Fitters and operators of process and instrument lines need a hand-worked ball valve that shuts off 1 inch tubing. It goes into horizontal indoor runs, is worked from above and may see flow from either side. It carries clean, mildly corrosive liquids and gases. Operators must see at a glance whether the line is open. A brushed sleeve must not move the handle, and a site padlock must keep the valve open or shut so that nobody turns it by mistake.

The valves sit in crowded rows, so length, height and handle sweep are limited. Fitters carry 38.1 mm (1-1/2 inch) spanners and use standard twin-ferrule tube ends, which the valve must match.

This is a middle-priced product: it has to be dependable, but it competes on price. The maker is a small valve and fittings shop. It cannot case-harden stainless steel and stocks no large hexagon bar.

| Matter | Target or limit |
|---|---|
| Yearly volume | 8,000 |
| Tube ends | 25.4 mm tube, 1-5/16-20 UN thread, tube stops 31 mm inside the nut's face |
| Working pressure | 138 bar (2,000 psi), either direction |
| Shell test | 207 bar |
| Fluid temperature | 5 to 60 °C |
| Clear bore when open | 14 mm or more |
| Movement | quarter turn, clockwise to shut, firm stops |
| Hand force at full pressure | 120 N at most |
| Length over the tube nuts | 150 mm at most |
| Height above the tube's axis | 60 mm at most |
| Handle's reach from its turning axis | 105 mm at most |
| Mass | 1.0 kg at most |
| Padlock | 6 mm shackle, open and shut |

## Design

Three loads matter at 138 bar: pressure bursting the shell, pressure pushing the ball into its downstream seat, and the hand turning the ball against that push.

**How large a bore the hand allows**

The tube would accept a bore of about 21 mm. In the proportions I use, that needs a 38 mm ball, and torque grows roughly with the cube of the ball. Even with the handle at its 105 mm limit and the hand 11 mm from its end, I get over 200 N at 138 bar. So I take a 16 mm bore in a 29 mm ball, which still clears the 14 mm asked.

The ball floats between two seats. Carrying it on its own bearings would cut the torque, but it needs a lower bearing and spring-loaded seats. At 138 bar the push over the seat's mean diameter of 19.6 mm is 302 mm² × 13.8 MPa = 4.2 kN. The seat's spherical face has 184 mm² of projected area, so it carries 23 MPa. Plain PTFE would creep too readily, so the seats are PTFE with 15% glass, held in metal pockets. With friction taken as 0.1, 4.2 kN × 14.5 mm × 0.1 gives 6 N m, which the wedging of the seat's slope raises to about 7.2 N m. The stem washer, under 1.26 kN from the springs and 1.08 kN from the line, adds 1.5 N m. That makes 8.7 N m before packing and seat squeeze, so the stresses given below for the lever's flats, taken at 8 N m, are too low. They must be reworked, as must the tang's, which carries the ball's 7.2 N m and the seat squeeze but not the washer's share.

**A shell that opens at one end**

A three-piece body lets the seats be changed in the line, but its bolts must stand outside a 35 mm seal. With M6 bolts the flange passes 50 mm across, and nobody asked for in-line service. I choose a body and one screwed cap, M32 × 1.5. The cap's shoulder meets the body metal to metal, so the seat spacing doesn't depend on the fitter's arm. Each seat is 0.2 mm higher than its room. A PTFE gasket, 1 mm thick in a 0.8 mm recess, seals the joint.

The wall outside the cap's thread is 3 mm. At the 207 bar test, hoop stress there is 20.7 × 16 / 3 = 110 MPa, against about 205 MPa yield for 316. The gasket recess leaves 1.5 mm of wall, but only for 0.8 mm of length, with thicker metal beside it.

Body and cap are investment cast in 316, then turned from both ends. A block around the body would weigh about 1.3 kg, more than the whole valve may. Casting also gives me the stop post and latch lug for almost nothing. Seats, threads and seals get machining stock, and each cap-joint set of faces is cut in one chucking. Body, cap and nuts all take the 38.1 mm spanner.

**A stem that cannot leave**

The 10 mm stem goes in from inside, and its 15 mm collar cannot pass the 10.1 mm hole. A washer of glass-filled PTFE between collar and body takes the thrust and is the first seal. Its tang stands in a slot in the ball. When shut, the slot lies along the line, so the ball can slide into its seat. The slot's floor is 11.3 mm above centre and the seat's contact reaches 11.29 mm, so the slot runs out at the seal's outer edge, with nothing to spare.

At 8 N m the tang sees 8,000 / (0.267 × 15 × 4.9²) = 83 MPa of shear, or 144 MPa equivalent. The weakest section is higher up, at the 5.5 mm flats for the lever, with about 116 MPa of shear and 200 MPa equivalent. That leaves nothing on annealed 316, so the stem is turned from cold-drawn bar.

Three PTFE rings seal the stem. They fill the 13 mm bore from the start, so the load is not spent on spreading them. PTFE creeps, and a rigid stack would soon go slack. Two disc springs under the lever nut, each pressed 0.3 mm, give 1.26 kN. Over the rings' 54 mm² that is 23 MPa. The load passes through the lever into a flanged gland, which can follow the packing by 1 mm. Nut, springs, lever and gland turn with the stem, so working the valve doesn't loosen them.

**A handle over the tube nuts**

A flat lever would pass only 3.5 mm above the nuts' corners, with no room for fingers. I crank it up a 50° slope, which leaves about 20 mm under the grip. It is 304 strip, 20 × 3 mm, blanked and bent, and it points along the bore. It reaches 104 mm, almost to its limit, because a hand settles at the grip's middle. With a handle 12 mm shorter that would be 66 mm out and take 132 N, which is over the limit. Here it is 78 mm out: ball and washer alone take 8,700 / 78 = 112 N. A hand centred 11 mm from the end, 93 mm out, needs 94 N for them.

The lever's tail meets the cast post when open, and its edge meets the same post when shut. The grip is PVC, moulded on and keyed through a hole.

**Latching and locking without a spring**

A spring plunger would need a bored housing, a pin and a spring. Instead, a folded 304 sleeve slides on the lever's slope, which is steep enough for its own weight to drop it. Its tang falls beside one lug on the body. The lug has two faces, each 9.6 mm from the stem's axis, so it serves both positions: the lug blocks one direction and the post the other.

At rest the tang hangs 4.7 mm below the lug's top, so a lift of 4.7 / sin 50° = 6.1 mm frees it. The 9 mm padlock hole sits just above the sleeve. With a 6 mm shackle in it, the latch can rise 2 mm along the slope, or 1.5 mm upward, leaving about 3 mm engaged before any rocking.

**Bought parts and the tube ends**

The ferrules are a standard set, since the back one must be case-hardened. Disc springs and the self-locking M10 nut are also bought. The tube nuts start as formed 316 blanks, because there is no hexagon bar to turn them from, and their threads are silvered against galling. A nut needs 1.25 turns past finger tight, or 1.6 mm. It has 4.1 mm before the port reaches the end of its thread.

**Order of assembly**

1. Press the first seat into the body.
2. Put the washer on the stem and bring the stem up from inside.
3. Add packing and gland.
4. Turn the tang along the line and slide the ball on to it.
5. Fit gasket, second seat and cap.
6. Mould the grip on the lever and fold the latch round its slope.
7. Fit lever, springs and nut. Let the packing bed before setting the springs to 2.5 mm overall.
8. Leak-test the valve, then fit ferrules and tube nuts finger tight.

**Check against the brief**

| Target | Verdict |
|---|---|
| 8,000 a year | Processes chosen for it; cost not costed |
| Tube ends | Met: standard thread, 31 mm insertion |
| 138 bar, either way | Sized for it; sealing to be tested |
| 207 bar shell test | To be tested once the boss's corner is strengthened; 110 MPa at the cap's thread, and the stem's packing may leak |
| 5 to 60 °C | To be tested, chiefly for creep of seats and packing; liquid trapped round the shut ball must be shown to escape past a seat as it warms |
| Clear bore 14 mm | Met: 16 mm |
| Quarter turn, firm stops | Met: one post stops both ends |
| Hand force 120 N | Not shown and likely missed: 112 N at the grip's middle before packing, seat squeeze, a dry ball and worst sizes; a smaller ball and bore must be worked out, then tested |
| Length 150 mm | Met: 135 mm |
| Height 60 mm | Met: 49 mm over the grip |
| Reach 105 mm | Met: 104 mm |
| Mass 1.0 kg | Met as drawn: 0.88 kg; the cap's lock and stronger latch must fit in the 0.12 kg left |
| 6 mm padlock, both positions | Missed: the shackle fits and keeps the latch engaged, but the latch is too weak |

I accept the latch's play and its need for an upright stem; the other points stay open:

- The thin latch stops a casual hand, not a forced one. I estimate that its tang starts to dent about 2.5 N m beyond the valve's own friction. That is only some 30 N more at the handle, too little for a padlocked valve, so latch and lug must be strengthened to hold a hard pull there, which has to be worked out and tested and will add some weight.
- The latched lever can move about 3.5°.
- The lever's hub sees 229 MPa edge pressure on the stem's flats at 8 N m, above the 205 MPa or so at which annealed 304 yields. It needs thicker or harder strip.
- One inside corner of the boss may yield locally at 1.5 times 138 bar, so it needs a radius or more metal.
- The packing's sideways pressure is estimated at 14 to 17 MPa against 13.8 MPa in the line, which is too thin a margin for an estimate: narrower rings or stronger springs must raise it. It is below the 20.7 MPa of the shell test, where the stem's washer must do the sealing.
- The cap has no thread lock, so the fitter must hold its hexagon while undoing that tube nut. If he forgets, the cap may come off under pressure, so it must be locked mechanically to the body, firmly enough to withstand the undoing of the nut, at the cost of a part or an operation. The lock's form and the torque it must hold have still to be worked out: a pin through the thread would leak, as the gasket lies outside it. The model below still lacks this lock and the other changes called for above, and it can't be released without them.
- The latch needs the stem upright to drop.

design.py (build123d, millimetres) builds the pieces and their assembly, and ends with product, the parts list, where each made piece names the folder of its shop programs. Its other words: bodies: what moves as one, the first standing still; joins: how the copies of a body hold; joints: a tree, each at 0 in the pose drawn; after: joints that move first; holds_by: the pair that keeps a setting, or hand, or load; stops: copies that meet at the end of a range; order: each copy with the way it comes from, and how far; show: about six seconds of the product at work; yearly: how many are made in a year; spec: the ratings, loads, sizes and flows of such a product; turn: leaves its place by turning.

FILE: design.py
"""Two-piece floating ball valve for 1 inch tube, with a latching lever. Drawn open."""
from math import cos, pi, radians, sin, sqrt, tan

from build123d import *


# Tube ends: standard 1 inch twin-ferrule fitting for 25.4 tube, thread 1-5/16-20 UN
HALF_LENGTH = 67.5  # ball centre to each nut's face
HEX = 38.1  # nuts, body and cap
HEX_CHAMFER = 30
SOCKET_D, INSERTION, SOCKET_FLOOR = 25.6, 31, 20
PORT_THREAD, PORT_PITCH, PORT_THREAD_LENGTH = 33.34, 1.27, 16
PORT_SETBACK, PORT_LENGTH, PORT_NECK_D, PORT_RUN_OUT = 12.2, 20.8, 31.4, 2
CONE_D, CONE_ANGLE = 28.8, 20
NUT_LENGTH, NUT_COLLAR_D, NUT_COLLAR, NUT_LIP = 20.6, 37.8, 4, 2.2
NUT_BORE_D, NUT_ROOM_D, NUT_THREAD_LENGTH = 25.7, 32, 12.5  # room and thread
NUT_SEAT_D, NUT_SEAT, DRIVE = 30.9, 6, 15  # a close pocket and a coned shoulder centre the back ferrule
BACK_D, BACK_FLANGE, BACK_NOSE_D, BACK_LENGTH, BACK_ENTRY = 30.6, 2.4, 28, 5, 0.5
FRONT_D, FRONT_MOUTH, FRONT_LENGTH, FRONT_TAPER = 30.6, 1.5, 9.6, 15
LAND, BREAK, LEAD = 0.35, 0.3, 1  # ferrule noses, broken edges, lead-in of threads

# Ball and seats
BORE_D, BALL_D, BALL_EDGE = 16, 29, 0.2
SLOT_W, SLOT_FLOOR, VENT_D = 5, 11.3, 2  # the slot runs out at the seats' outer edge
SEAT_D, SEAT_BORE_D, SEAT_FACE, POCKET_RIM, POCKET_FLOOR = 25, 16.6, 9.1, 9.6, 14.5  # faces from the ball centre
PRELOAD = 0.2  # each seat stands this much higher than its room
LIP_BITE = 0.06  # the seats are drawn unsqueezed: so far into the ball, and the rest into the pocket's floor
SEAT_HEEL, SEAT_RELIEF = 1, 0.4  # it rests on its heel, and its hollow back lets the lip spring

# Body and cap
HEX_BACK = 18  # the body's hexagon ends this far before the ball centre
BARREL_D, BODY_END = 38, 22
CHAMBER_D, CHAMBER_CONE, CAP_THREAD, CAP_PITCH, CAP_THREAD_DEPTH = 30.4, 3, 32, 1.5, 14  # M32 x 1.5
CAP_NECK_D, CAP_NECK = 29.8, 3.15
GASKET_D, GASKET_BORE_D, GASKET_T, RECESS_D, RECESS = 34.9, 32.1, 1, 35, 0.8  # squeezed 20%
DECK, DECK_IN, BOSS_D, BOSS_TOP = 15.5, 10.5, 19, 23
LUG_TOP, LUG_OUT, LUG_R = 21, 18, 1.5
POST_W, POST_IN, POST_CLEAR_D, RIB_W = 9, 2, 23.2, 6  # stop post, clear of the lever's hub
CAST_R, ROOT_R = 0.8, 0.5

# Stem and its seals, heights above the ball centre
STEM_D, STEM_PITCH, STEM_FLATS, STEM_FOOT, STEM_TOP = 10, 1.5, 5.5, 11.5, 39  # M10
COLLAR_D, COLLAR_Z, COLLAR_T, THRUST_T, SPOT_D = 15, 14.5, 1.5, 0.8, 15.2
PACKING_D, PACKING_Z, PACKING_ROOM = 13, 18.3, 3
RINGS, RING_D, RING_T = 3, PACKING_D, 1.05  # they fill the bore, so the disc springs press them on stem and boss
GLAND_D, GLAND_FLANGE, GLAND_NOSE = 17, 1.5, 2.7
DISC_D, DISC_BORE_D, DISC_T, DISC_FREE = 20, 10.2, 1.1, 1.55  # DIN 2093 A 20
DISC_SQUEEZE = 0.3  # each of the two: 1.26 kN, or 23 MPa on the packing
NUT_HEX, NUT_T, NUT_CROWN_D, NUT_CROWN = 16, 5, 14, 1.5  # self-locking thin nut, M10
PLAY = 0.1  # on the diameter or width of running fits

# Lever, latch and grip
STRIP_W, STRIP_T, BEND_R = 20, 3, 4
KNEE, SLOPE_LENGTH, HANDLE, TIP_R = 17.5, 26, 68, 9.5
SLOPE, FALL = 50, 4  # degrees: the lever rises from its knee, and the handle falls toward its tip
PADLOCK_D, PADLOCK_AT = 9, 18  # a shackle of 5 to 7 keeps the latch down
TAIL, HUB_BACK, HUB_R, TAIL_R, SLOT_PLAY = 17, 8, 6, 1.5, 0.1
KEY_D, KEY_AT = 4.5, 58  # the grip is keyed through this hole
LATCH_T, LATCH_W, LATCH_H, LATCH_SEAM = 1.5, 24.3, 7.1, 0.3
LATCH_AT, SLEEVE, TANG, TANG_W, TANG_ROOT_R, TANG_PLAY = 13, 12, 12, 18.4, 1.5, 0.4
PEAK, PEAK_W, PEAK_RUN = 1.5, 4, 4  # beside the seam the wings reach up to the shackle
LATCH_LIFT, LATCH_TRAVEL = 7.5, 11.7  # to clear the lug, and up to the upper bend
GRIP_WALL, GRIP_START, GRIP_R, GRIP_MOUTH_R = 1.75, 18, 3.2, 1  # it starts far out, to keep the hand's force down

UPRIGHT = (Align.CENTER, Align.CENTER, Align.MIN)
AXIS_Z = HEX / 2
SEAT_BACK = POCKET_FLOOR + PRELOAD
GASKET_AT = BODY_END - RECESS
PORT_END = HALF_LENGTH - PORT_SETBACK
HEX_FACE = PORT_END - PORT_LENGTH
THRUST_Z = COLLAR_Z + COLLAR_T
SPOT_Z = THRUST_Z + THRUST_T
GLAND_Z = PACKING_Z + PACKING_ROOM
HUB_Z = GLAND_Z + GLAND_NOSE + GLAND_FLANGE
TAKE_UP = GLAND_Z + GLAND_NOSE - BOSS_TOP  # so far gland and lever can follow the packing
FLATS_Z = HUB_Z - TAKE_UP - BREAK
STEM_THREAD_Z = HUB_Z + STRIP_T  # the lever bears on plain flats
DISC_H = DISC_FREE - DISC_SQUEEZE
LATCH_FLAT = LATCH_W - 4 * LATCH_T
WING_REACH = pi / 2 * 1.5 * LATCH_T + (LATCH_FLAT - LATCH_SEAM) / 2
LUG_IN = TANG_W / 2 + TANG_PLAY
FRONT_AT = NUT_LIP + BACK_LENGTH - FRONT_MOUTH + LAND
BALL_END = sqrt(BALL_D**2 - BORE_D**2) / 2


def run(rise, angle):
    return rise * tan(radians(angle))


# Turned outlines, as (diameter, place along the axis)
def drive_cone(d, start=0):
    """A point of the cone by which the nut pushes the back ferrule."""
    return d, start + run((d - NUT_BORE_D) / 2, DRIVE)


def hex_ends(af, start, end):
    """What the lathe leaves of a hexagon: its corners chamfered at both ends."""
    over = af * 1.16
    step = run((over - af + BREAK) / 2, HEX_CHAMFER)
    return [(af - BREAK, start), (over, start + step), (over, end - step), (af - BREAK, end)]


PORT_OUTSIDE = [(PORT_THREAD - 2 * LEAD, PORT_END), (PORT_THREAD, PORT_END - LEAD), (PORT_THREAD, PORT_END - PORT_THREAD_LENGTH),
                (PORT_NECK_D, PORT_END - PORT_THREAD_LENGTH - PORT_RUN_OUT), (PORT_NECK_D, HEX_FACE)]
THROAT = HALF_LENGTH - INSERTION - run((SOCKET_D - BORE_D) / 2 - BREAK, SOCKET_FLOOR)
PORT_INSIDE = [(CONE_D, PORT_END), (SOCKET_D, PORT_END - run((CONE_D - SOCKET_D) / 2, 90 - CONE_ANGLE)),
               (SOCKET_D, HALF_LENGTH - INSERTION), (BORE_D + 2 * BREAK, THROAT), (BORE_D, THROAT - 2 * BREAK)]
POCKET = [(SEAT_D + 2 * BREAK, POCKET_RIM), (SEAT_D, POCKET_RIM + BREAK), (SEAT_D, POCKET_FLOOR), (BORE_D, POCKET_FLOOR)]
CAP_SPIGOT = [(CAP_THREAD - 2 * LEAD, POCKET_RIM), (CAP_THREAD, POCKET_RIM + LEAD), (CAP_THREAD, BODY_END - CAP_NECK),
              (CAP_NECK_D, BODY_END - CAP_NECK), (CAP_NECK_D, BODY_END)]
BODY_MOUTH = [(RECESS_D, BODY_END), (RECESS_D, GASKET_AT), (CAP_THREAD, GASKET_AT)]
CHAMBER = [(CAP_THREAD, BODY_END - CAP_THREAD_DEPTH), (CHAMBER_D, BODY_END - CAP_THREAD_DEPTH), (CHAMBER_D, CHAMBER_CONE - POCKET_RIM)]
STEM_BORE = [(SPOT_D, 0), (SPOT_D, SPOT_Z), (STEM_D + PLAY, SPOT_Z), (STEM_D + PLAY, PACKING_Z), (PACKING_D, PACKING_Z),
             (PACKING_D, BOSS_TOP - BREAK), (PACKING_D + 2 * BREAK, BOSS_TOP)]
SEAT_REAR = [(SEAT_BORE_D, SEAT_BACK - SEAT_RELIEF), (SEAT_D - 2 * SEAT_HEEL, SEAT_BACK), (SEAT_D, SEAT_BACK)]
NUT_OUTSIDE = [(NUT_COLLAR_D - 2 * BREAK, 0), (NUT_COLLAR_D, BREAK), *hex_ends(HEX, NUT_COLLAR, NUT_LENGTH)]
NUT_SHOULDER = [(NUT_ROOM_D, NUT_SEAT + (NUT_ROOM_D - NUT_SEAT_D) / 2), (NUT_SEAT_D, NUT_SEAT), drive_cone(NUT_SEAT_D, NUT_LIP),
                (NUT_BORE_D, NUT_LIP), (NUT_BORE_D, BREAK), (NUT_BORE_D + 2 * BREAK, 0)]
BACK_OUTSIDE = [(SOCKET_D + 2 * LAND, BACK_LENGTH), (BACK_NOSE_D, BACK_LENGTH - (BACK_NOSE_D - SOCKET_D) / 2 + LAND),
                (BACK_NOSE_D, BACK_FLANGE), (BACK_D, BACK_FLANGE), drive_cone(BACK_D)]
BACK_INSIDE = [drive_cone(SOCKET_D + 2 * BACK_ENTRY), (SOCKET_D, 2 * BACK_ENTRY), (SOCKET_D, BACK_LENGTH)]
FRONT_OUTSIDE = [(SOCKET_D + 2 * LAND, FRONT_LENGTH), (FRONT_D, FRONT_LENGTH - run((FRONT_D - SOCKET_D) / 2 - LAND, 90 - FRONT_TAPER)), (FRONT_D, 0)]
FRONT_INSIDE = [(SOCKET_D + 2 * FRONT_MOUTH, 0), (SOCKET_D, FRONT_MOUTH), (SOCKET_D, FRONT_LENGTH)]
STEM_OUTSIDE = [(STEM_D - 2 * LEAD, STEM_TOP), (STEM_D, STEM_TOP - LEAD), (STEM_D, THRUST_Z), (COLLAR_D, THRUST_Z)]
GLAND_OUTSIDE = [(PACKING_D - PLAY, 0), (PACKING_D - PLAY, GLAND_NOSE), (GLAND_D, GLAND_NOSE), (GLAND_D, GLAND_NOSE + GLAND_FLANGE)]

# The lever's slope and handle: origin at the corner of the strip's centre line, y along the strip, z out of its top
ON_SLOPE = Pos(0, -KNEE, STRIP_T / 2) * Rot(0, 0, 180) * Rot(SLOPE, 0, 0)
ON_HANDLE = ON_SLOPE * Pos(0, SLOPE_LENGTH, 0) * Rot(-SLOPE - FALL, 0, 0)


def flipped(outline):
    return [(d, -at) for d, at in outline]


def turned(outline, axis=Axis.Z):
    """The solid that a closed outline sweeps about the Z or Y axis."""
    with BuildPart() as part:
        with BuildSketch(Plane.XZ if axis == Axis.Z else Plane.XY):
            with BuildLine():
                Polyline([(d / 2, at) for d, at in outline], close=True)
            make_face()
        revolve(axis=axis)
    return part.part


def solid(outline, axis=Axis.Z):
    """The same, filled to the axis."""
    return turned([(0, outline[0][1]), *outline, (0, outline[-1][1])], axis)


def hexagon(af, start, end):
    """A hexagon along Z with chamfered corners."""
    with BuildPart() as part:
        with BuildSketch(Plane.XY.offset(start)):
            RegularPolygon(af / 2, 6, major_radius=False)
        extrude(amount=end - start)
        add(solid(hex_ends(af, start, end)), mode=Mode.INTERSECT)
    return part.part


def ring(outer, inner, thickness):
    with BuildPart() as part:
        with BuildSketch():
            Circle(outer / 2)
            Circle(inner / 2, mode=Mode.SUBTRACT)
        extrude(amount=thickness)
    return part.part


def make_body():
    """Origin at the ball centre; the line runs along Y, the stem along Z."""
    with BuildPart() as lug:  # the latch drops beside it, open and shut, and rides on its top in between
        with BuildSketch(Plane.XZ.offset(LUG_IN)):
            with Locations((-LUG_IN, 0)):
                Rectangle(LUG_OUT - LUG_IN, LUG_TOP, align=(Align.MAX, Align.MIN))
        extrude(amount=HEX_BACK - LUG_IN)
        fillet(lug.edges().filter_by(Axis.Y).group_by(Axis.Z)[-1].sort_by(Axis.X)[0], LUG_R)
        fillet([e for e in lug.edges().group_by(Axis.Y)[0] if e.center().Z > 1 and e.center().X < -LUG_IN - 1], CAST_R)
    with BuildPart() as boss:
        with BuildSketch() as post:  # the lever's tail meets it when open, the lever's edge when shut
            with Locations((-POST_IN, STRIP_W / 2)):
                Rectangle(POST_W, POST_W, align=(Align.MAX, Align.MIN))
            Circle(POST_CLEAR_D / 2, mode=Mode.SUBTRACT)
            fillet(post.vertices(), CAST_R)
        extrude(amount=HUB_Z + STRIP_T)
        with BuildSketch():  # a rib ties the post to the stem's boss
            Circle(BOSS_D / 2)
            with Locations((-POST_IN, 0)):
                Rectangle(RIB_W, (STRIP_W + POST_W) / 2, align=(Align.MAX, Align.MIN))
        extrude(amount=BOSS_TOP)
    with BuildPart() as well:  # lets the latch's tang down beside the lug
        with Locations((-LUG_IN, -DECK_IN, DECK)):
            Box(HEX, HEX_BACK - DECK_IN, HEX, align=(Align.MIN, Align.MAX, Align.MIN))
        fillet(well.edges().group_by(Axis.Z)[0], ROOT_R)
    with BuildPart() as body:
        add(solid([(BARREL_D, -(HEX_BACK + HEX_FACE) / 2), (BARREL_D, BODY_END)], Axis.Y))
        add(well.part, mode=Mode.SUBTRACT)
        barrel = body.part
        add(boss.part)
        fillet(new_edges(barrel, boss.part, combined=body.part), ROOT_R)
        add(Rot(90, 0, 0) * hexagon(HEX, HEX_BACK, HEX_FACE))
        add(lug.part)
        add(solid(flipped(PORT_OUTSIDE), Axis.Y))
        add(solid(BODY_MOUTH + CHAMBER + flipped(POCKET + PORT_INSIDE[::-1]), Axis.Y), mode=Mode.SUBTRACT)
        add(solid(STEM_BORE), mode=Mode.SUBTRACT)
    return body.part


def make_end_cap():
    """Origin at the ball centre, tube end toward +Y."""
    with BuildPart() as cap:
        add(Rot(-90, 0, 0) * hexagon(HEX, BODY_END, HEX_FACE))
        add(solid(CAP_SPIGOT, Axis.Y))
        add(solid(PORT_OUTSIDE, Axis.Y))
        add(solid(POCKET + PORT_INSIDE[::-1], Axis.Y), mode=Mode.SUBTRACT)
    return cap.part


def make_ball():
    with BuildPart() as ball:
        Sphere(BALL_D / 2, rotation=(90, 0, 0))
        Cylinder(BORE_D / 2, BALL_D, rotation=(90, 0, 0), mode=Mode.SUBTRACT)
        Box(BALL_D, 2 * (BALL_END - BALL_EDGE), BALL_D, mode=Mode.INTERSECT)  # lands that cannot cut the seats
        with Locations((0, 0, SLOT_FLOOR)):  # along the line when shut, so that the ball floats
            Box(BALL_D, SLOT_W, BALL_D, align=UPRIGHT, mode=Mode.SUBTRACT)
            Hole(VENT_D / 2, SLOT_FLOOR)  # vents the cavity
    return ball.part


def make_seat():
    """Origin at the centre of its spherical face."""
    with BuildPart() as seat:
        add(turned([(SEAT_D, SEAT_FACE), (SEAT_BORE_D, SEAT_FACE), *SEAT_REAR]))
        Sphere(BALL_D / 2, mode=Mode.SUBTRACT)
    return seat.part


def make_body_gasket():
    return ring(GASKET_D, GASKET_BORE_D, GASKET_T)


def make_thrust_washer():
    return ring(COLLAR_D, STEM_D + PLAY, THRUST_T)


def make_packing_ring():
    return ring(RING_D, STEM_D, RING_T)


def make_stem():
    """Origin at the ball centre. The collar keeps it from blowing out."""
    with BuildPart() as stem:
        add(solid([*STEM_OUTSIDE, (COLLAR_D, STEM_FOOT)]))
        with BuildSketch(Plane.XY.offset(COLLAR_Z)):  # the tang, as long as the collar is wide
            with GridLocations(0, SLOT_W - PLAY + COLLAR_D, 1, 2):
                Rectangle(COLLAR_D, COLLAR_D)
        extrude(amount=STEM_FOOT - COLLAR_Z, mode=Mode.SUBTRACT)
        with BuildSketch(Plane.XY.offset(FLATS_Z)):  # the lever's flats lie along the ball's bore
            with GridLocations(STEM_FLATS + STEM_D, 0, 2, 1):
                Rectangle(STEM_D, STEM_D)
        extrude(amount=STEM_TOP - FLATS_Z, mode=Mode.SUBTRACT)
    return stem.part


def make_gland():
    """The lever lies on its flange and presses it on the packing; the lever nut takes up wear."""
    with BuildPart() as gland:
        add(solid(GLAND_OUTSIDE))
        Hole((STEM_D + PLAY) / 2)
    return gland.part


def make_lever():
    """Origin on the stem's axis, under the hub."""
    start, corners = (0, TAIL, STRIP_T / 2), [ON_SLOPE, ON_HANDLE, ON_HANDLE * Pos(0, HANDLE, 0)]
    with BuildPart() as lever:
        with BuildLine():
            FilletPolyline(start, *(c.position for c in corners), radius=BEND_R + STRIP_T / 2)
        with BuildSketch(Plane(start, x_dir=(1, 0, 0), z_dir=(0, -1, 0))):
            Rectangle(STRIP_W, STRIP_T)
        sweep()
        fillet(lever.edges().filter_by(Axis((0, 0, 0), Plane(ON_HANDLE).z_dir)).sort_by(Axis.Y)[:2], TIP_R)
        with BuildSketch():  # the notch for the stop post
            with Locations((-POST_IN, HUB_BACK)):
                RectangleRounded(STRIP_W, STRIP_W, TAIL_R, align=(Align.MAX, Align.MIN))
        extrude(amount=STRIP_T, mode=Mode.SUBTRACT)
        fillet(lever.edges().filter_by(Axis.Z).group_by(Axis.Y)[-1], TAIL_R)
        fillet(lever.edges().filter_by(Axis.Z).sort_by(Axis.X)[0], HUB_R)
        with BuildSketch():  # drives the stem's flats
            Circle((STEM_D + SLOT_PLAY) / 2)
            Rectangle(STEM_FLATS + SLOT_PLAY, STRIP_W, mode=Mode.INTERSECT)
        extrude(amount=STRIP_T, mode=Mode.SUBTRACT)
        with Locations(ON_HANDLE * Pos(0, KEY_AT, 0)):
            Cylinder(KEY_D / 2, STRIP_T, mode=Mode.SUBTRACT)
        with Locations(ON_SLOPE * Pos(0, PADLOCK_AT, 0)):
            Cylinder(PADLOCK_D / 2, STRIP_T, mode=Mode.SUBTRACT)
    return lever.part


def make_latch(closed=True):
    """A sleeve along -Y from its upper end, seam on top. Its wings stand upright until they are closed on the lever."""
    shoulder = LATCH_H / 2 - 2 * LATCH_T  # where the upper bends begin
    with BuildPart() as latch:
        with BuildSketch(Plane.XZ):
            RectangleRounded(LATCH_W, LATCH_H, 2 * LATCH_T)
            RectangleRounded(LATCH_W - 2 * LATCH_T, LATCH_H - 2 * LATCH_T, LATCH_T, mode=Mode.SUBTRACT)
            Rectangle(LATCH_SEAM, LATCH_H, align=(Align.CENTER, Align.MIN), mode=Mode.SUBTRACT)
            if not closed:
                with Locations((0, shoulder)):
                    Rectangle(LATCH_W, WING_REACH, align=(Align.CENTER, Align.MIN))
                    Rectangle(LATCH_W - 2 * LATCH_T, WING_REACH, align=(Align.CENTER, Align.MIN), mode=Mode.SUBTRACT)
        extrude(amount=SLEEVE + TANG)
        with BuildSketch() as plan:
            Rectangle(LATCH_W + 2, SLEEVE, align=(Align.CENTER, Align.MAX))
            Rectangle(TANG_W, SLEEVE + TANG, align=(Align.CENTER, Align.MAX))
            fillet(plan.vertices().group_by(Axis.Y)[0], LATCH_T / 2)
            fillet([v for v in plan.vertices().group_by(Axis.Y)[-2] if abs(v.X) < LATCH_W / 2], TANG_ROOT_R)
        extrude(amount=LATCH_W, both=True, mode=Mode.INTERSECT)
        with Locations((0, -SLEEVE, 0)):  # only the underside runs on as the tang
            Box(LATCH_W, TANG, LATCH_W, align=(Align.CENTER, Align.MAX, Align.MIN), mode=Mode.SUBTRACT)
        if closed:
            wing = Plane((LATCH_SEAM / 2, 0, LATCH_H / 2), x_dir=(1, 0, 0), z_dir=(0, 0, 1))
        else:
            wing = Plane((LATCH_W / 2, 0, shoulder + WING_REACH), x_dir=(0, 0, -1), z_dir=(1, 0, 0))
        with BuildSketch(wing):
            Polygon((0, 0), (PEAK_W + PEAK_RUN, 0), (PEAK_W, PEAK), (0, PEAK), align=None)
        mirror(extrude(amount=-LATCH_T), Plane.YZ)
        tips = [e for e in latch.edges().filter_by(Axis.Z) if abs(e.center().X) < LATCH_SEAM]
        fillet(tips if closed else latch.edges().filter_by(Axis.X).group_by(Axis.Z)[-1], LATCH_T / 2)
    return latch.part


def make_grip():
    with BuildPart() as grip:
        with BuildSketch() as plan:
            with Locations((0, GRIP_START)):
                Rectangle(STRIP_W + 2 * GRIP_WALL, HANDLE + GRIP_WALL - GRIP_START, align=(Align.CENTER, Align.MIN))
            fillet(plan.vertices().group_by(Axis.Y)[-1], TIP_R + GRIP_WALL)
        extrude(amount=STRIP_T / 2 + GRIP_WALL, both=True)
        fillet([e for e in grip.edges().filter_by(Plane.XY) if e.center().Y > GRIP_START + 1], GRIP_R)
        fillet(grip.faces().sort_by(Axis.Y)[0].edges(), GRIP_MOUTH_R)
        add(ON_HANDLE.inverse() * make_lever(), mode=Mode.SUBTRACT)
    return grip.part

def make_tube_nut():
    """Origin at its outer face; +Z points into the valve."""
    thread_end = NUT_LENGTH - NUT_THREAD_LENGTH
    with BuildPart() as nut:
        add(hexagon(HEX, NUT_COLLAR, NUT_LENGTH))
        add(solid(NUT_OUTSIDE[:3]))
        add(solid([(PORT_THREAD, NUT_LENGTH), (PORT_THREAD, thread_end), (NUT_ROOM_D, thread_end), *NUT_SHOULDER]), mode=Mode.SUBTRACT)
    return nut.part


def make_back_ferrule():
    """Its hard nose bites the tube."""
    return turned(BACK_OUTSIDE + BACK_INSIDE)


def make_front_ferrule():
    return turned(FRONT_OUTSIDE + FRONT_INSIDE)


def make_disc_spring():
    """As fitted, pressed from DISC_FREE to DISC_H; its outer edge stands on z = 0."""
    return turned([(DISC_D, 0), (DISC_D, DISC_T), (DISC_BORE_D, DISC_H), (DISC_BORE_D, DISC_H - DISC_T)])

def make_lever_nut():
    with BuildPart() as nut:
        add(hexagon(NUT_HEX, 0, NUT_T))
        Cylinder(NUT_CROWN_D / 2, NUT_T + NUT_CROWN, align=UPRIGHT)
        Hole(STEM_D / 2)
    return nut.part


if __name__ == "__main__":
    centre = Pos(0, 0, AXIS_Z)
    near, far = centre * Rot(90, 0, 0), centre * Rot(-90, 0, 0)
    ports = [end * Pos(0, 0, HALF_LENGTH) * Rot(180, 0, 0) for end in (near, far)]
    hub = centre * Pos(0, 0, HUB_Z)
    seat, packing, nut, back, front = make_seat(), make_packing_ring(), make_tube_nut(), make_back_ferrule(), make_front_ferrule()
    assembly = Compound(children=[
        centre * make_body(),  # Body-1
        centre * make_end_cap(),  # End cap-1
        far * Pos(0, 0, GASKET_AT + (RECESS - GASKET_T) / 2) * make_body_gasket(),  # Body gasket-1
        centre * make_ball(),  # Ball-1
        *[end * Pos(0, 0, -LIP_BITE) * seat for end in (near, far)],  # Seat
        centre * make_stem(),  # Stem-1
        centre * Pos(0, 0, THRUST_Z) * make_thrust_washer(),  # Thrust washer-1
        *[centre * Pos(0, 0, PACKING_Z + (k + 0.5) * PACKING_ROOM / RINGS - RING_T / 2) * packing for k in range(RINGS)],  # Packing ring
        centre * Pos(0, 0, GLAND_Z) * make_gland(),  # Gland-1
        hub * make_lever(),  # Lever-1
        hub * ON_SLOPE * Pos(0, LATCH_AT, 0) * make_latch(),  # Latch-1
        hub * ON_HANDLE * make_grip(),  # Grip-1
        *[hub * Pos(0, 0, STRIP_T + DISC_H) * Rot(flip, 0, 0) * make_disc_spring() for flip in (180, 0)],  # Disc spring
        hub * Pos(0, 0, STRIP_T + 2 * DISC_H) * make_lever_nut(),  # Lever nut-1
        *[port * Pos(0, 0, FRONT_AT) * front for port in ports],  # Front ferrule
        *[port * Pos(0, 0, NUT_LIP) * back for port in ports],  # Back ferrule
        *[port * nut for port in ports],  # Tube nut
    ])


def thread(male, d, pitch, start, end, axis=(0, 0, 1)):
    return {"male": male, "d": d, "pitch": pitch, "from": [a * start for a in axis], "to": [a * end for a in axis]}


def made(folder, material, finish, **more):
    return {"folder": folder, "material": material, "finish": finish, **more}


SS316, SS304, STEEL, WHITE = "stainless steel 316", "stainless steel 304", "stainless steel", "white plastic"
UP, NEAR, FAR = [0, 0, 1], [0, -1, 0], [0, 1, 0]
UP_SLOPE = [0, -cos(radians(SLOPE)), sin(radians(SLOPE))]
UNDER_SLOPE = [0, -sin(radians(SLOPE)), -cos(radians(SLOPE))]
product = {
    "name": "Stainless ball valve, 1 inch tube ends, latching lever",
    "yearly": 8000,
    "pieces": {
        "Body": made("body", SS316, STEEL, threads=[
            thread(True, PORT_THREAD, PORT_PITCH, PORT_END, PORT_END - PORT_THREAD_LENGTH, NEAR),
            thread(False, CAP_THREAD, CAP_PITCH, GASKET_AT, BODY_END - CAP_THREAD_DEPTH, FAR)]),
        "End cap": made("end_cap", SS316, STEEL, threads=[
            thread(True, PORT_THREAD, PORT_PITCH, PORT_END, PORT_END - PORT_THREAD_LENGTH, FAR),
            thread(True, CAP_THREAD, CAP_PITCH, POCKET_RIM, BODY_END - CAP_NECK, FAR)]),
        "Body gasket": made("body_gasket", "PTFE", WHITE, flexible=True),  # drawn unsqueezed in its recess
        "Ball": made("ball", SS316, "polished stainless steel"),
        "Seat": made("seat", "PTFE", WHITE),  # the grade is PTFE with 15% glass
        "Stem": made("stem", SS316, STEEL, threads=[thread(True, STEM_D, STEM_PITCH, STEM_TOP, STEM_THREAD_Z)]),  # cold-drawn bar
        "Thrust washer": made("thrust_washer", "PTFE", WHITE),  # the grade is PTFE with 15% glass
        "Packing ring": made("packing_ring", "PTFE", WHITE, flexible=True),  # drawn unsqueezed under the gland
        "Gland": made("gland", SS304, STEEL),
        "Lever": made("lever", SS304, STEEL),
        "Latch": made("latch", SS304, STEEL, set=True),  # its wings are folded over the lever
        "Grip": made("grip", "PVC", "#c4121f plastic"),
        "Disc spring": {"bought": "disc spring DIN 2093 A, 20 x 10.2 x 1.1, stainless, free height 1.55", "material": "stainless spring steel 301",
                        "finish": STEEL, "grams": 2},
        "Lever nut": {"bought": "all-metal self-locking thin nut M10, A2, 16 across flats, 6.5 high", "material": SS304, "finish": STEEL, "grams": 6.5,
                      "threads": [thread(False, STEM_D, STEM_PITCH, 0, NUT_T + NUT_CROWN)]},
        # The ferrules come as a matched, standard set
        "Front ferrule": {"bought": "front ferrule for 1 inch twin-ferrule tube fittings, 316", "material": SS316, "finish": STEEL, "grams": 10},
        "Back ferrule": {"bought": "back ferrule for 1 inch twin-ferrule tube fittings, 316, case-hardened", "material": SS316, "finish": STEEL, "grams": 5},
        "Tube nut": made("tube_nut", SS316, STEEL, threads=[  # finger tight, as sold; silvered inside against galling
            thread(False, PORT_THREAD, PORT_PITCH, NUT_LENGTH, NUT_LENGTH - NUT_THREAD_LENGTH)]),
    },
    "bodies": {"housing": ["Body-1"], "latch": ["Latch-1"],
               "spindle": ["Stem-1", "Ball-1", "Gland-1", "Lever-1", "Grip-1", "Disc spring-1", "Disc spring-2", "Lever nut-1"]},
    "joins": [["Grip-1", "Lever-1", "overmould"]],
    "joints": [
        {"name": "turn", "type": "hinge", "on": "housing", "moves": "spindle", "at": [0, 0, AXIS_Z], "axis": [0, 0, -1], "range": [0, 90],
         "after": {"lift": LATCH_LIFT}, "holds_by": ["Seat-1", "Ball-1"]},  # both seats and the packing brake it
        {"name": "lift", "type": "slide", "on": "spindle", "moves": "latch", "at": [0, -KNEE, AXIS_Z + HUB_Z + STRIP_T / 2], "axis": UP_SLOPE,
         "range": [0, LATCH_TRAVEL], "holds_by": "hand"}],  # its weight drops it beside the lug
    "stops": [{"joint": "turn", "at": 0, "between": ["Lever-1", "Body-1"]}, {"joint": "turn", "at": 90, "between": ["Lever-1", "Body-1"]},
              {"joint": "lift", "at": 0, "between": ["Latch-1", "Lever-1"]}, {"joint": "lift", "at": LATCH_TRAVEL, "between": ["Latch-1", "Lever-1"]}],
    "order": [
        {"put": ["Body-1"]},
        {"put": ["Seat-1"], "from": FAR, "travel": 40},
        {"group": "stem", "steps": [{"put": ["Stem-1"]}, {"put": ["Thrust washer-1"], "from": UP, "travel": 25}]},
        {"put": ["@stem"], "path": [[0, 0, BALL_D / 2 - STEM_TOP], [0, 35, 0]]},
        *[{"put": [f"Packing ring-{k + 1}"], "from": UP, "travel": 25} for k in range(RINGS)],
        {"put": ["Gland-1"], "from": UP, "travel": 25},
        {"put": ["Ball-1"], "from": FAR, "travel": 40},  # slides on to the tang with the stem turned to shut
        {"put": ["Body gasket-1"], "from": FAR, "travel": 10},
        {"group": "cap", "steps": [{"put": ["End cap-1"]}, {"put": ["Seat-2"], "from": NEAR, "travel": 10}]},
        {"put": ["@cap"], "from": FAR, "travel": 20},  # screwed, as are the nuts
        {"group": "lever", "steps": [{"put": ["Lever-1"]},
                                     {"put": ["Grip-1"], "from": NEAR, "travel": HANDLE},  # moulded in place, not pushed on
                                     {"put": ["Latch-1"], "from": UNDER_SLOPE, "travel": 20}]},  # wings upright, then folded
        {"put": ["@lever"], "from": UP, "travel": 25},
        *[{"put": [f"Disc spring-{k}"], "from": UP, "travel": 15} for k in (1, 2)],
        {"put": ["Lever nut-1"], "from": UP, "travel": 15},
        *[{"put": [f"{piece}-{k}"], "from": way, "travel": 25}
          for k, way in ((1, NEAR), (2, FAR)) for piece in ("Front ferrule", "Back ferrule", "Tube nut")]],
    "show": [{"move": {"lift": LATCH_LIFT}, "seconds": 0.6}, {"move": {"turn": 90}, "seconds": 1.7}, {"move": {"lift": 0}, "seconds": 0.7},
             {"move": {"lift": LATCH_LIFT}, "seconds": 0.7}, {"move": {"turn": 0}, "seconds": 1.7}, {"move": {"lift": 0}, "seconds": 0.6}],
    "spec": {
        "grams": 880,
        "mates": [["Body-1", "1-5/16-20"], ["End cap-1", "1-5/16-20"]],
        "work": [{"drive": "turn", "by": "hand", "out": "turn", "travel": 90, "newtons": 8000}],  # N mm at the ball
        "loads": [{"in": "Body-1", "bar": 138}, {"in": "End cap-1", "bar": 138}, {"joint": "turn", "newton_metres": 8}],
        "flows": [{"of": "water", "bar": 138, "in": [0, -HALF_LENGTH + 20, AXIS_Z], "out": [0, HALF_LENGTH - 20, AXIS_Z],
                   "open": {"turn": 0}, "shut": {"turn": 90}, "bore": 15}]},
}
